Decorators and keen home painters need a hand roller for emulsion paint on walls and ceilings. They load it from a tray or bucket, press it on the wall, and fit a pole for ceilings. Between coats it hangs on the bucket's rim, and afterwards on a nail. The sleeve comes off by hand for washing or replacement, but must not walk off in use. Hands are wet, paint runs towards the grip, and the tool is rinsed after every job.

It is a middle-priced tool: it has to feel better than the cheapest, but cost decides between equal solutions. The maker is a decorating-tool firm that moulds, extrudes, presses, turns wood, forms wire and sheet, welds, glues and packs. It buys in textiles, castings, fasteners, springs, bearings and plating.

| Need | Target or limit |
|---|---|
| Yearly volume | 300,000 |
| Width painted in one pass | at least 180 mm |
| Overall size, to suit trays and packing | at most 240 mm wide, 90 mm deep, 300 mm long |
| Dry mass | at most 400 g |
| Push at the sleeve's middle | 50 N without lasting bend |
| Grip's hold on the frame | 200 N pull, 3 N m twist |
| Pulling the sleeve off, new or old, wet or dry | 20 to 60 N |
| Pushing the sleeve on | at most 150 N |
| Sleeve's end float | at most 2 mm |
| Sleeve's middle from the grip's axis | at most 5 mm |
| Refills | the frame takes push-on sleeves made for a plain round 8 mm axle |
| Pole | cone 19 mm at its root, 17.7 mm at its tip, 60 mm long; sprung 8 mm button 19 mm from the root |
| Hanging | bucket rims up to 6 mm thick, nails up to 6 mm |

**Design reasoning**

**What the wall and the hand ask**

The push on the wall, 50 N at the sleeve's middle, sizes the frame. The 200 N pull and 3 N m twist size the joint between frame and grip. The hardest line is the pull-off force: 20 to 60 N is a factor of three, and friction alone can change by a factor of two between dry and wet.

**One rod or a fork**

A fork would hold the sleeve at both ends and bend less. With a leg standing 14 mm past each end of a 200 mm sleeve it would be 228 mm wide, which still fits. But it closes the free end, so push-on refills can't go on. I take one rod, bent round one end of the sleeve, with the other end free.

The refills fix the axle as a plain 8 mm rod, so the whole frame is one 8 mm steel wire. From the grip it bends to an arm that slopes 10 degrees, then to a leg 110 mm off the grip's axis, then back along the sleeve. The grip's axis meets the sleeve at its middle, so an even push doesn't twist the hand.

No part of the wire outside the grip lies more than 118 mm from the load at the sleeve's middle. That gives 50 × 118 = 5,900 N mm, and over a section modulus of 50.3 mm³ about 117 MPa. The inside of a bend sees up to a third more. S355 yields at 355 MPa. If a painter puts all 50 N on the far end, the lever is about 215 mm and the stress 214 MPa before the bend's share, so the frame survives that too.

**The sleeve**

At 200 mm long the sleeve leaves the tool about 216 mm wide. The core is 52 mm across with 12 mm of pile, so 76 mm outside and 239 mm of wall per turn. A 40 mm core would save about 14 g of plastic but cover 16% less per turn. The corner of the frame clears the pile's end by about 3 mm.

The pile is polyamide fabric, cut as a 73 mm strip and wound as a helix on the core. A seam along the sleeve would meet the wall all at once on every turn; a helical one meets it at one travelling point. Common glues don't hold on PP, so the core's surface is softened by heat and the backing fused into it. The core is a plain extruded PP tube with a 2 mm wall, sawn square.

**Bearings and a closed core**

A moulded PP cap at each end runs directly on the plated wire. The bore is 8.25 mm with a cylindrical land 3 mm long. Half the load on each gives 25 / (8 × 3) = 1 MPa, which needs no ball bearing.

The wire starts to bend 2 mm inside the sleeve's end, so the inner cap is dished there. The dish runs into a funnel that guides the wire's tip. Beyond it the tip would be loose in a 48 mm bore, so a guide tube of 11 mm outside and 9 mm inside leads it to the outer cap. The tube is 154 mm long in 155 mm of room, so a long one can't hold the cap off its seat.

Paint in the core would unbalance the sleeve and never wash out. Both caps are therefore welded in ultrasonically all round. Their weld bands are 0.5 mm larger than the core's bore, because an extruded bore scatters more than a moulded one. The gap round the wire at the inner cap stays open, and the guide tube keeps what enters there out of the core.

**Holding on, but not too hard**

The axle must stay plain, so a groove and catch are out, and the sleeve has to carry its own grip. A slit plastic bush with a bore under 8 mm is the simplest. In acetal with a 1 mm wall I estimate that it squeezes with 47 N when new and half of that later. At a friction of 0.2 that holds 9 N at best, against the 20 N needed.

So steel does the squeezing. An open ring of 0.6 × 4 mm stainless strip sits on the bush and is spread by 0.6 mm on the axle. I estimate 200 to 250 N from it when dry. It stays under one turn, so that it can't wrap tight as it is spread. The bush seats the ring against a collar and has a 13 degree ramp for the wire's tip to climb.

Bush and ring sit in a chamber in the outer cap, closed by a welded centre plug. They stand still on the wire while the roller turns round them. The chamber is 1 mm longer than the bush, and that is the end float. When the sleeve is pulled off, the chamber's floor drags the bush along, and it stays captive in the sleeve.

**The grip**

A handle pressed onto a round rod would rely on plastic that relaxes. I mould the grip round the wire instead and key it. The wire's end is hammered to 15.7 × 3.2 mm over 13 mm, and its two wings stand out over about 25 mm² in all. A pull of 200 N bears on the PP with 8 MPa. The twist gives 3,000 / (13 × 15.7² / 6) = 5.6 MPa at the flat's edges. PP yields near 30 MPa. The wire stays round where it leaves the grip.

The body has a 29 mm barrel and a neck of about 21 mm for thumb and finger. A guard stands nearly 5 mm above the neck, to stop the thumb and some of the drips. Opposite it is the bucket hook. The gap between hook and wire narrows from about 9 mm at the tip to 4 mm at the root, so a 6 mm rim goes well in. At the rear is the pole's tapered socket, 64.5 mm deep, crossed by a hole for the button and the nail. The socket is 0.5 mm wider than the cone all along. In a closer one, 0.1 mm on diameter would shift the cone by nearly 5 mm, and the button has only about 0.3 mm of play in its hole.

Bare PP is slippery when wet. A TPE skin 1.5 mm thick goes over the hot body, where it bonds, and it also fills four slots in the neck. Those slots, and two pockets beside the wire's flat, thin out the heaviest sections. Some places are still about 6.5 mm thick and may sink; if the first mouldings do, these need deeper coring.

**Making it at 300,000 a year**

The volume pays for a wire former that straightens, bends, chamfers and flattens in one run, before zinc plating. That asks for one bend radius, all bends in one plane, and straights between them. The radius is 12 mm at the centreline, and the shortest straight is about 22 mm.

The grip's mould parts in the frame's plane, with a core for the socket and slides for the gap at guard and hook. Caps, plug and bush are moulded with a straight pull and no slides. The spring is sheared from strip, curled, stress relieved and tumbled. No part comes from a catalogue: a spring maker supplies the ring to drawing, and wire, fabric and granules are stock.

**Order of assembly**

1. Mould the body round the plated wire, then the skin over the body.
2. Wind the pile on the hot core and trim its ends.
3. Press the guide tube into the inner cap, slide both into the core and weld the cap.
4. Fit the outer cap, whose skirt centres it before its hub meets the tube, and weld it.
5. Pinch the bush shut, press the ring on, drop both into the chamber collar first, and weld the plug in.
6. Push the roller onto the axle and spin it.

**Check against the brief**

The softer clamp that this list asks for before release is not yet in the model, which still has the stiffer ring and the bush with the narrower slit and shorter ramp.

- Volume: every process suits 300,000 a year, but trimming the pile's ends is handwork. Cost: not costed; parts, moulds and that handwork have to be priced before release.
- Painted width: met, 200 mm.
- Overall size: met, 216 × 76 × 252 mm.
- Dry mass: met by estimate, about 330 g. The wire is 436 mm × 50.3 mm² × 7.85 g/cm³ = 172 g and the core 57 g; the pile's 35 g is to be weighed.
- 50 N push: met, about 117 MPa, and well under yield at the inside of the bends.
- Grip's hold: met by estimate in pull, 8 MPa. Not shown in twist: 5.6 MPa is only the pressure at the flat's edges. The pockets leave only about 2.5 mm of plastic beside the flat, so its bending is to be worked out and the twist is to be tested. If it yields, the pockets must shrink.
- Pull-off: missed at the extremes. I estimate 49 to 59 N new and dry, and 20 to 23 N aged and wet, which is inside the limits with no margin. That takes a friction of 0.2 dry and 0.1 wet; more when dry, or less when wet, breaks a limit. With tolerances at their ends it runs from about 13 to 75 N. Before release the ring must be softer and spread further, with a wider slit and a longer ramp in the bush, even if the chamber has to grow, so that it and the bush always squeeze with 200 to 300 N: 0.1 × 200 = 20 N, 0.2 × 300 = 60 N. This needs testing first, and the squeeze must then be set from the friction measured, as it has no margin for any other. Ring, bush and chamber then have to be sized anew together: at the present diameter, a strip half as stiff and spread twice as far would be stressed about 1.6 times as high.
- Push-on: missed at the extremes and to be tested; estimated at up to 135 N, but about 170 N with tolerances at their ends, which is over the limit. With the squeeze held to 300 N and the longer ramp still at 13 degrees, it stays at 300 × tan(13° + 11.3°) = 135 N.
- Walking off in use: not shown. The side thrust on a tilted sleeve has to be measured, and the clamp's weakest hold, now about 13 N, must exceed it.
- Rinsing: zinc, stainless steel and plastic suit it. Paint can reach the clamp's chamber through the guide tube; if trials show that it stays there, the plug needs a rinsing hole.
- End float: met, 1 mm.
- Sleeve's middle: met, within 0.5 mm of the grip's axis at either end of the float.
- Refills: met, the axle is a plain 8 mm rod.
- Pole: met by estimate, and to be tested on poles. The socket has the cone's taper, with 4.5 mm to spare in depth and 0.5 mm on diameter. I allow 0.2 mm either way on the socket and the same on the cone, which leaves 0.5 - 0.2 - 0.2 = 0.1 mm, so the button still reaches its hole. The price is that the pole rocks by about half a degree each way, and by 0.9 degrees with tolerances at their ends. The button also takes the push along the pole: 50 N on 8 × 3 mm of PP is about 2 MPa. As the loose cone can't wedge, the button takes the twist too: 3 N m at 11 mm from the axis is 273 N, or about 11 MPa, where PP yields near 30 MPa.
- Hanging: missed for common 6 mm nails. The shank enters the 8.3 mm hole, but the flat head, about 12 mm wide, doesn't, so one wall of the socket needs a keyhole. A 6 mm rim fits the hook, but the roller then rests on the bucket's wall and tips the tool by about 20 degrees, so its hold there is to be tested. Rims over about 8 mm only perch on the hook.

One more point is open: the pile's ends are cut square, not rounded, so a heavily loaded sleeve may leave a line at its edge. If it does when painting at 50 N, the ends must be bevelled.

design.py (build123d, millimetres) builds the pieces and their assembly, and ends with product, the parts list, where each made piece names the folder of its shop programs. Its other words: bodies: what moves as one, the first standing still; joins: how the copies of a body hold; joints: a tree, each at 0 in the pose drawn; holds_by: the pair that keeps a setting, or hand, or load; flexible: thin and springy; rolls: how it runs on the floor; order: each copy with the way it comes from, and how far; show: about six seconds of the product at work; stands: false if it is held, hung or bolted down; comes_out: pulls right out; along: threaded on before the wire is fixed; in_place: wound, tied or threaded where it sits; yearly: how many are made in a year; spec: the ratings, loads, sizes and flows of such a product.

FILE: design.py
"""Wall paint roller: a 200 mm push-on sleeve on a bent wire frame with a two-material grip."""
from functools import cache
from math import cos, pi, radians, sin, tan

from build123d import *


WIRE_D = 8
PRESS, WELD = 0.2, 0.3  # interference on diameter: of a press fit, and of the shear joint that melts in an ultrasonic weld
CORE_WELD = 0.5  # the same for the caps' shear joints in the core, whose extruded bore scatters more than a moulded one
PLAY = 0.25  # clearance in bearings and pilots, on diameter
DRAFT = 0.01  # slope of moulded walls

# Sleeve
SLEEVE_L, CORE_D, PILE = 200, 52, 12
STRIP_W = 73  # the pile strip, which is wound on as a left-hand helix
CORE_WALL, GUIDE_D, GUIDE_WALL = 2, 11, 1
GUIDE_GAP = 1  # at the outer end, so that a long tube can't hold the cap off its seat
AXLE_Z = CORE_D / 2 + PILE

# Clamp: a steel spring shuts the slit sleeve on the axle and doesn't creep; the roller pulls off by hand
CLAMP_GRIP, CLAMP_WALL, CLAMP_L = 0.4, 1, 7  # the grip is what the axle spreads it by, on diameter
COLLAR_D, COLLAR_L, SLIT = 11.5, 1.5, 1.2
SPRING_T, SPRING_L, SPRING_ARC, SPRING_END = 0.6, 4, 335, 0.8  # the strip, its curl and its straight ends
CLAMP_D = WIRE_D - CLAMP_GRIP + 2 * CLAMP_WALL
SPRING_R = (CLAMP_D - PRESS + SPRING_T) / 2

# Caps and plug: z = 0 at the core's end, +z outward
WALL, FLANGE_D, PLUG_D, MOUTH, CORNER_R = 1.5, 56, 28, 1.2, 0.6
SKIRT_L, SKIRT_T, BAND = 12, 1.4, 2.5  # a pilot, and at its root the band that is welded
WEB, CUP_Z, DISH = 2, -6.5, 6  # the faces' thickness, the plug's seat and the inner cap's hollow
FLOAT, CHAMBER_D, FUNNEL_D = 1, 13, 10.5  # the clamp's room, and the inner cap's way in
BEARING_L, LAND, SEAT_L, LEAD_IN = 7, 3, 8, 1  # the bearing and its cylindrical land, then the guide tube's seat
PAD_Z, CHAMBER_Z = WALL - WEB, CUP_Z - CLAMP_L - FLOAT
BEARING_Z = CHAMBER_Z - BEARING_L
SHOULDER_Z = BEARING_Z - LEAD_IN
HUB_Z, HUB_D = SHOULDER_Z - SEAT_L, GUIDE_D - PRESS + 2 * WALL
GUIDE_L = SLEEVE_L + 2 * SHOULDER_Z - GUIDE_GAP

# Frame: z = 0 on the axle, x = 0 on the grip's axis
BEND_R, ARM_ANGLE, GRIP_Z = 12, 10, 105
REACH, LEG = 110, 44
SHANK_IN, TIP_CHAMFER = 42, 1.5
FLAT_L, FLAT_W, FLAT_T, FLAT_RUN = 13, 15.7, 3.2, 9.6  # the shank's end, hammered flat to key it in the grip
TIP_X = SLEEVE_L / 2 + PAD_Z - FLOAT / 2
FRAME_PATH = [(0, 0, GRIP_Z + SHANK_IN), (0, 0, LEG + REACH * tan(radians(ARM_ANGLE))), (-REACH, 0, LEG), (-REACH, 0, 0), (TIP_X, 0, 0)]

# Grip: z = 0 at the root of the guard, which is at -y
BARREL = [(32, 14.4), (39, 14.6), (46, 14.6), (53, 14.6), (60, 14.5), (67, 14.4), (74, 14.3), (81, 14.2), (88, 14.1),
          (95, 13.9), (101, 13.6), (106, 13), (110, 12)]  # z, radius
GRIP_ROWS = [  # z, half width at the guard's side and at the hook's, height to each, fullness (2 is round)
    (-27, 11, 12, 15, 16.5, 4.2), (-21, 14, 15.5, 15, 16.5, 4.2), (-16, 15, 14, 15.5, 15.7, 4.2), (-10, 15.5, 12.2, 15.5, 14.8, 4.2),
    (-5, 17, 10.8, 15.5, 14.4, 4.3), (0, 14.5, 10, 13.5, 13.5, 4), (5, 11.5, 10, 11.5, 11.3, 3.2),
    (11, 10.2, 10.2, 10.7, 10.7, 3), (18, 11, 11, 11, 11, 3), (25, 13, 13, 13, 13, 2.4),
    *[(z, r, r, r, r, 2) for z, r in BARREL]]
GRIP_END, END_R, END_EDGE_R, EDGE_R = 109, 20, 2, 0.8
JAW = [(-40, -3), (-19, -2), (-10, -10), (-9, 2), (8.3, 2), (13.5, -28), (19, -20), (40, -21)]  # y, z: the gap between guard and hook
JAW_R = 1.8
SKIN = 1.5
SKIN_FRONT = [(0, 32), (5.2, 30), (7.8, 25), (8, 18), (8.3, 12), (9.1, 7.5), (10.5, 4), (13, 2), (17, 1)]  # y, z: the skin's edges, from the side
SKIN_REAR = [(0, 80), (3.7, 83), (6.3, 88.5), (8.3, 95.5), (9.6, 101), (12, 104.5), (17, 106)]
TONGUE_R, TONGUE_Z = 9, 12  # the skin's round end under the thumb
GROOVE, GROOVE_ANGLES = 0.25, (0, 12, 24, 36, 50, 70, 87)
GROOVES = [(14, 15, 21, 34, 42, 41, 38), (31, 33, 41, 49, 51, 48, 45), (49, 51, 56, 59, 58, 55, 52), (75, 74, 72, 70, 67, 63, 60),
           (82, 81, 79, 76, 73, 69, 66), (97, 96, 92, 85, 80, 75, 72), (101, 100, 97, 91, 86, 80, 76)]  # z at each angle from the top
PANEL_L, PANEL_W, PANEL_Z, PANEL_R = 30, 8, 62.5, 15.1
HOLE_D, HOLE_RIM, HOLE_Z = 8.5, 0.8, 90
SOCKET_D, SOCKET_END_D, SOCKET_Z = 19.5, 18.1, SHANK_IN + 2.5  # cone of a push-in extension pole, and 0.5 mm for the tolerances of both
POCKET_R, POCKET_X, POCKET_Z = 8.6, 4, 26  # they core out the grip on both sides of the wire's flat
KEY_L, KEY_W, KEY_X, KEY_Y, KEY_Z = 17, 1.6, 6.4, 2.5, 15.5  # four slots core out the neck, and the skin keys into them

UP = (Align.CENTER, Align.CENTER, Align.MIN)


def make_frame_wire():
    """The axle is the plain 8 mm rod that push-on sleeves are made for."""
    flat_z = GRIP_Z + SHANK_IN - FLAT_L
    with BuildPart() as wire:
        with BuildLine():
            FilletPolyline((0, 0, flat_z - FLAT_RUN), *FRAME_PATH[1:], radius=BEND_R)
        with BuildSketch(Plane.XY.offset(flat_z - FLAT_RUN)):
            Circle(WIRE_D / 2)
        sweep()
        chamfer(wire.faces().sort_by(Axis.X)[-1].edges(), TIP_CHAMFER)
        with BuildSketch(Plane.XY.offset(flat_z - FLAT_RUN)):
            RectangleRounded(WIRE_D - 0.05, WIRE_D - 0.05, WIRE_D / 2 - 0.05)
        with BuildSketch(Plane.XY.offset(flat_z)) as flat:
            RectangleRounded(FLAT_T, FLAT_W, 0.1)
        loft(ruled=True)
        extrude(flat.sketch, FLAT_L)
    return wire.part


def wire_in_grip():
    return Pos(0, 0, -GRIP_Z) * make_frame_wire()


@cache
def grip_form(inset=0):
    """The grip's flowing outside, or the same so far beneath it."""
    sections = []
    for z, guard_w, hook_w, guard_h, hook_h, n in GRIP_ROWS:
        points = []
        for k in range(24):
            c, s = cos(k * pi / 12), sin(k * pi / 12)
            u, v = (t / (abs(c) ** n + abs(s) ** n) ** (1 / n) for t in (c, s))
            half_w = (hook_w + guard_w + v * (hook_w - guard_w)) / 2 - inset
            points.append(Vector(u * half_w, (hook_h - guard_h + v * (hook_h + guard_h - 2 * inset)) / 2, z))
        sections.append(Wire([Edge.make_spline(points, periodic=True, parameters=list(range(25)))]))
    return Solid.make_loft(sections)


def jaw_gap():
    """What is cut from the grip's front to leave the thumb guard and the bucket hook."""
    with BuildPart() as gap:
        with BuildSketch(Plane.YZ) as side:
            with BuildLine():
                Polyline(*JAW, (JAW[-1][0], -60), (JAW[0][0], -60), close=True)
            make_face()
            fillet(side.vertices().filter_by_position(Axis.X, -30, 30), JAW_R)
        extrude(amount=END_R, both=True, taper=-0.6)
    return gap.part


def mirrored(half):
    """A line of (across, z) that starts in the middle, and the same on the other side."""
    return [(-across, z) for across, z in half[:0:-1]] + half


def panel_outline():
    with BuildSketch(Plane.XZ) as outline:
        with Locations((0, PANEL_Z)):
            SlotOverall(PANEL_L, PANEL_W, rotation=90)
    return outline.sketch


def skin_keys():
    with BuildPart() as keys:
        with BuildSketch(Plane.XZ.offset(KEY_Y)):
            with Locations((KEY_X, KEY_Z), (-KEY_X, KEY_Z)):
                SlotOverall(KEY_L, KEY_W, rotation=90)
        extrude(amount=10, taper=-1)
        mirror(about=Plane.XZ)
    return keys.part


@cache
def skin_room():
    """Where the soft skin lies: all round the grip, but for the name panel and the hole's rim."""
    with BuildPart() as room:
        with BuildSketch(Plane.YZ):
            with BuildLine():
                front, rear = Spline(*mirrored(SKIN_FRONT)), Spline(*mirrored(SKIN_REAR))
                for end in (0, 1):
                    Line(front @ end, rear @ end)
            make_face()
        extrude(amount=END_R, both=True)
        with BuildSketch(Plane.XZ):
            with Locations((0, TONGUE_Z)):
                Circle(TONGUE_R)
                Rectangle(2 * END_R, GRIP_END, align=(Align.CENTER, Align.MIN))
        extrude(amount=END_R, both=True, mode=Mode.INTERSECT)
        extrude(panel_outline(), 20, mode=Mode.SUBTRACT)
        with Locations(Location((0, 0, HOLE_Z), (90, 0, 0))):
            Cylinder(HOLE_D / 2 + HOLE_RIM, 40, mode=Mode.SUBTRACT)
        add(grip_form(SKIN), mode=Mode.SUBTRACT)
        add(skin_keys())
    return room.part


def name_panel():
    with BuildPart() as panel:
        extrude(panel_outline(), 20)
        Cylinder(PANEL_R, GRIP_END, align=UP, mode=Mode.INTERSECT)
    return panel.part


def pole_socket():
    """Takes the cone of a push-in pole, whose clip latches in the hanging hole"""
    with BuildPart() as socket:
        with Locations((0, 0, SOCKET_Z)):
            Cone(SOCKET_END_D / 2, SOCKET_D / 2, GRIP_END - SOCKET_Z, align=UP)
        with BuildSketch(Plane.XY.offset(SOCKET_Z)) as pockets:
            Circle(POCKET_R)
            Rectangle(2 * POCKET_X, 2 * POCKET_R, mode=Mode.SUBTRACT)
            fillet(pockets.vertices().filter_by(lambda corner: abs(corner.Y) > 1), 1)
        extrude(amount=POCKET_Z - SOCKET_Z, taper=1)
    return socket.part


def hanging_hole():
    with BuildPart() as hole:
        with Locations(Location((0, 0, HOLE_Z), (90, 0, 0))):
            Cone(HOLE_D / 2 - 0.25, HOLE_D / 2 + 0.1, END_R, align=UP)
        mirror(about=Plane.XZ)
    return hole.part


@cache
def grip_outside():
    """Body and skin together, before they are hollowed."""
    with BuildPart() as grip:
        add(grip_form())
        add(jaw_gap(), mode=Mode.SUBTRACT)
        with BuildSketch(Plane.XZ):
            SlotOverall(2 * GRIP_END, 2 * END_R, rotation=90)
        extrude(amount=END_R, both=True, mode=Mode.INTERSECT)
        for low, high, radius in ((-GRIP_END, TONGUE_Z, EDGE_R), (HOLE_Z, GRIP_END + 1, END_EDGE_R)):
            fillet(grip.faces().sort_by(SortBy.AREA)[-1].edges().filter_by_position(Axis.Z, low, high), radius)
    return grip.part


def grip_shot():
    """The room in the body's mould, which melt and shank share."""
    with BuildPart() as shot:
        add(grip_outside())
        add(skin_room(), mode=Mode.SUBTRACT)
        add(name_panel())
        for hollow in (pole_socket(), hanging_hole()):
            add(hollow, mode=Mode.SUBTRACT)
    return shot.part


def make_grip_body():
    """Moulded round the wire's shank."""
    with BuildPart() as body:
        add(grip_shot())
        add(wire_in_grip(), mode=Mode.SUBTRACT)
    return body.part


def groove(heights, side):
    """One fine V-groove that winds over the skin from flank to flank, on the guard's side (-1) or the hook's (1)."""
    unrolled = Edge.make_spline(mirrored(list(zip(GROOVE_ANGLES, heights))))
    rays = [Axis((0, 0, p.Y), (sin(radians(p.X)), side * cos(radians(p.X)), 0)) for p in unrolled.positions([k / 28 for k in range(29)])]
    hits = [max(grip_form().find_intersection_points(ray), key=lambda hit: hit[0].dot(ray.direction)) for ray in rays]
    path = Edge.make_spline([point for point, _ in hits])
    vee = Wire.make_polygon([(-GROOVE, 0), (GROOVE, 2 * GROOVE), (GROOVE, -2 * GROOVE)])
    return Solid.make_loft([Plane(point, normal, path.tangent_at(point)) * vee for point, normal in hits])


def make_grip_skin():
    with BuildPart() as skin:
        add(grip_form())
        add(skin_room(), mode=Mode.INTERSECT)
        add([groove(heights, side) for heights in GROOVES for side in (-1, 1)], mode=Mode.SUBTRACT)
    return skin.part


def tube(outside, wall, length, centred=True):
    with BuildPart() as piece:
        with BuildSketch():
            Circle(outside / 2)
            Circle(outside / 2 - wall, mode=Mode.SUBTRACT)
        extrude(amount=length / 2 if centred else length, both=centred)
    return piece.part


def make_pile_cover():
    return tube(CORE_D + 2 * PILE, PILE, SLEEVE_L)


def make_core_tube():
    return tube(CORE_D, CORE_WALL, SLEEVE_L)


def make_guide_tube():
    return tube(GUIDE_D, GUIDE_WALL, GUIDE_L)


def end_cap(face_side, hidden_side):
    """Flange, skirt and bearing hub. The two lists of (r, z) lead from the face to the hub, and back on the hidden side."""
    bore, seat, core = (WIRE_D + PLAY) / 2, (GUIDE_D - PRESS) / 2, CORE_D / 2 - CORE_WALL
    band, pilot, lean = core + CORE_WELD / 2, core - PLAY / 2, SKIRT_L * DRAFT
    hub = [(bore + 0.05, CHAMBER_Z), (bore, BEARING_Z + LAND), (bore, BEARING_Z), (bore + LEAD_IN / 2, SHOULDER_Z), (seat, SHOULDER_Z),
           (seat, SHOULDER_Z - BAND), (seat + 0.07, HUB_Z + 2 * LEAD_IN), (seat + LEAD_IN, HUB_Z), (HUB_D / 2, HUB_Z)]
    rim = [(pilot - SKIRT_T, -SKIRT_L), (pilot - LEAD_IN / 2, -SKIRT_L), (pilot - lean, LEAD_IN - SKIRT_L), (pilot, -BAND - 0.3),
           (band, -BAND), (band, 0), (FLANGE_D / 2, 0)]
    with BuildPart() as cap:
        with BuildSketch(Plane.XZ):
            with BuildLine():
                Polyline(*face_side, *hub)
                FilletPolyline(hub[-1], *hidden_side, (pilot - SKIRT_T - lean, PAD_Z), rim[0], radius=CORNER_R)
                Polyline(*rim)
                FilletPolyline(rim[-1], (FLANGE_D / 2, WALL), face_side[0], radius=CORNER_R)
            make_face()
        revolve(axis=Axis.Z)
    return cap.part


def make_outer_cap():
    """A bevel rings the plug. The cup narrows to the band that welds to the plug, and under it lies the clamp sleeve"""
    cup, band, chamber = PLUG_D / 2, (PLUG_D - WELD) / 2, CHAMBER_D / 2
    return end_cap([(cup + MOUTH, WALL), (cup + 0.12, WALL - MOUTH / 2), (cup + 0.03, CUP_Z + BAND + 0.2), (band, CUP_Z + BAND), (band, CUP_Z),
                    (chamber + 0.1, CUP_Z), (chamber, CHAMBER_Z)],
                   [(HUB_D / 2 + 0.2, CHAMBER_Z - WEB - 1), (chamber + WALL, CHAMBER_Z - 1), (chamber + WALL + 0.1, CUP_Z - WEB),
                    (cup + WALL, CUP_Z - WEB), (cup + WALL + 0.15, PAD_Z)])


def make_inner_cap():
    """Dished to clear the wire's bend, with a funnel for its tip"""
    dish = PLUG_D / 2
    return end_cap([(dish, WALL), (FUNNEL_D / 2, WALL - DISH)], [(HUB_D / 2 + 0.3, PAD_Z - DISH + 1), (dish + 1, PAD_Z)])


def make_centre_plug():
    """Its boss backs the clamp sleeve while the wire's tip passes on to the pad"""
    r, boss, lean = PLUG_D / 2, WIRE_D / 2 + PLAY, (WALL - CUP_Z) * DRAFT
    with BuildPart() as plug:
        with BuildSketch(Plane.XZ) as section:
            Polygon((0, WALL), (0, PAD_Z), (boss, PAD_Z), (boss + lean, CUP_Z), (boss + SKIRT_T - lean, CUP_Z), (boss + SKIRT_T, PAD_Z),
                    (r - WALL - lean, PAD_Z), (r - WALL, CUP_Z), (r, CUP_Z), (r - lean, WALL), align=None)
            fillet(section.vertices().filter_by(lambda corner: corner.X > 0 and corner.Y > CUP_Z + 1), CORNER_R)
        revolve(axis=Axis.Z)
    return plug.part


def make_clamp_sleeve():
    """A slit bush, drawn free. Its collar seats the spring and has the ramp that the axle's tip climbs"""
    bore, lean = CLAMP_D / 2 - CLAMP_WALL, (CLAMP_L - COLLAR_L) * DRAFT
    with BuildPart() as clamp:
        with BuildSketch(Plane.XZ):
            Polygon((bore + CLAMP_GRIP, 0), (COLLAR_D / 2, 0), (COLLAR_D / 2, COLLAR_L), (CLAMP_D / 2 + lean, COLLAR_L), (CLAMP_D / 2, CLAMP_L),
                    (bore, CLAMP_L), (bore + lean, COLLAR_L), align=None)
        revolve(axis=Axis.Z)
        with BuildSketch():
            Rectangle(COLLAR_D, SLIT, align=(Align.MIN, Align.CENTER))
        extrude(amount=CLAMP_L, taper=1, mode=Mode.SUBTRACT)
    return clamp.part


def make_clamp_spring():
    """An open ring of strip, under one turn so that it can't wrap tight. Drawn free: on the axle it is spread by 0.6 mm"""
    with BuildPart() as spring:
        with BuildSketch(Plane.XZ):
            with Locations((SPRING_R, SPRING_L / 2)):
                Rectangle(SPRING_T, SPRING_L)
        revolve(axis=Axis.Z, revolution_arc=SPRING_ARC)
        extrude(spring.faces().sort_by(SortBy.AREA)[:2], SPRING_END)
    return spring.part


if __name__ == "__main__":
    grip = Location((0, 0, AXLE_Z + GRIP_Z))
    clamp = Location((SLEEVE_L / 2 + CHAMBER_Z + FLOAT / 2, 0, AXLE_Z), (0, 90, 0))
    assembly = Compound(children=[
        Location((0, 0, AXLE_Z)) * make_frame_wire(),  # Frame wire-1
        grip * make_grip_body(),  # Grip body-1
        grip * make_grip_skin(),  # Grip skin-1
        Location((0, 0, AXLE_Z), (0, 90, 0)) * make_pile_cover(),  # Pile cover-1
        Location((0, 0, AXLE_Z), (0, 90, 0)) * make_core_tube(),  # Core tube-1
        Location((-GUIDE_GAP / 2, 0, AXLE_Z), (0, 90, 0)) * make_guide_tube(),  # Guide tube-1
        Location((-SLEEVE_L / 2, 0, AXLE_Z), (0, -90, 0)) * make_inner_cap(),  # Inner cap-1
        Location((SLEEVE_L / 2, 0, AXLE_Z), (0, 90, 0)) * make_outer_cap(),  # Outer cap-1
        Location((SLEEVE_L / 2, 0, AXLE_Z), (0, 90, 0)) * make_centre_plug(),  # Centre plug-1
        clamp * make_clamp_sleeve(),  # Clamp sleeve-1
        clamp * Location((0, 0, COLLAR_L)) * make_clamp_spring(),  # Clamp spring-1
    ])

ORANGE, GREY = "#f04e1e plastic", "#8a8f92 plastic"
product = {
    "name": "Paint roller",
    "yearly": 300000,
    "pieces": {
        "Frame wire": {"folder": "frame_wire", "material": "structural steel S355", "finish": "zinc steel"},  # cold-drawn wire
        "Grip body": {"folder": "grip_body", "material": "PP", "finish": ORANGE},
        "Grip skin": {"folder": "grip_skin", "material": "TPE", "finish": GREY},
        "Pile cover": {"folder": "pile_cover", "material": "fabric", "finish": "white fabric"},
        "Core tube": {"folder": "core_tube", "material": "PP", "finish": "white plastic"},
        "Guide tube": {"folder": "guide_tube", "material": "PP", "finish": "white plastic"},
        "Inner cap": {"folder": "inner_cap", "material": "PP", "finish": ORANGE},
        "Outer cap": {"folder": "outer_cap", "material": "PP", "finish": ORANGE},
        "Centre plug": {"folder": "centre_plug", "material": "PP", "finish": GREY},
        "Clamp sleeve": {"folder": "clamp_sleeve", "material": "acetal (POM)", "finish": "white plastic", "flexible": True},
        "Clamp spring": {"folder": "clamp_spring", "material": "stainless spring steel 301", "finish": "stainless steel"},
    },
    "bodies": {
        "frame": ["Frame wire-1", "Grip body-1", "Grip skin-1"],
        "clamp": ["Clamp sleeve-1", "Clamp spring-1"],
        "roller": ["Pile cover-1", "Core tube-1", "Guide tube-1", "Inner cap-1", "Outer cap-1", "Centre plug-1"],
    },
    "joins": [
        ["Grip skin-1", "Grip body-1", "overmould"],
        ["Grip body-1", "Frame wire-1", "overmould"],
        ["Pile cover-1", "Core tube-1", "weld"],  # the core's surface is melted into the backing
        ["Inner cap-1", "Core tube-1", "weld"],
        ["Outer cap-1", "Core tube-1", "weld"],
        ["Centre plug-1", "Outer cap-1", "weld"],
        ["Inner cap-1", "Guide tube-1", "press"],  # the tube is also trapped between the two hubs
        ["Outer cap-1", "Guide tube-1", "press"],
        ["Clamp spring-1", "Clamp sleeve-1", "press"],
    ],
    "joints": [
        {"name": "pull off", "type": "slide", "on": "frame", "moves": "clamp", "at": [0, 0, AXLE_Z], "axis": [1, 0, 0], "range": [0, SLEEVE_L + 10],
         "comes_out": True, "holds_by": ["Clamp sleeve-1", "Frame wire-1"]},
        # the caps run on the wire itself; the clamp stands still on it and only limits the end float
        {"name": "spin", "type": "hinge", "on": "clamp", "moves": "roller", "at": [0, 0, AXLE_Z], "axis": [1, 0, 0]},
    ],
    "rolls": {"along": [0, 1, 0], "wheels": [["spin", "Pile cover-1"]]},

    "order": [
        {"put": ["Frame wire-1"]},
        {"put": ["Grip body-1"], "from": [0, 0, 1], "travel": SHANK_IN + 30},  # injected round the shank
        {"put": ["Grip skin-1"], "in_place": "poured"},  # injected over the body
        {"group": "hub", "steps": [{"put": ["Inner cap-1"]}, {"put": ["Guide tube-1"], "from": [1, 0, 0], "travel": 30}]},
        {"group": "clamp", "steps": [{"put": ["Clamp sleeve-1"]}, {"put": ["Clamp spring-1"], "from": [1, 0, 0], "travel": 10}]},
        {"group": "roller", "steps": [
            {"put": ["Core tube-1"]},
            {"put": ["Pile cover-1"], "along": "Core tube-1"},  # wound on the hot core
            {"put": ["@hub"], "from": [-1, 0, 0], "travel": SLEEVE_L},
            {"put": ["Outer cap-1"], "from": [1, 0, 0], "travel": 45},  # its skirt centres it before its hub meets the guide tube
            {"put": ["@clamp"], "from": [1, 0, 0], "travel": 30},
            {"put": ["Centre plug-1"], "from": [1, 0, 0], "travel": 15}]},
        {"put": ["@roller"], "from": [1, 0, 0], "travel": SLEEVE_L + 10},
    ],
    "show": [{"move": {"roll": 300}, "seconds": 2}, {"move": {"roll": 0}, "seconds": 2},
             {"move": {"pull off": SLEEVE_L + 10}, "seconds": 1.2}, {"move": {"pull off": 0}, "seconds": 1.2}],
    "stands": False,
    "spec": {"size": [216, 76, 252], "loads": [{"on": "Pile cover-1", "newtons": 50, "way": [0, -1, 0], "at": [0, AXLE_Z, AXLE_Z]}]},
}
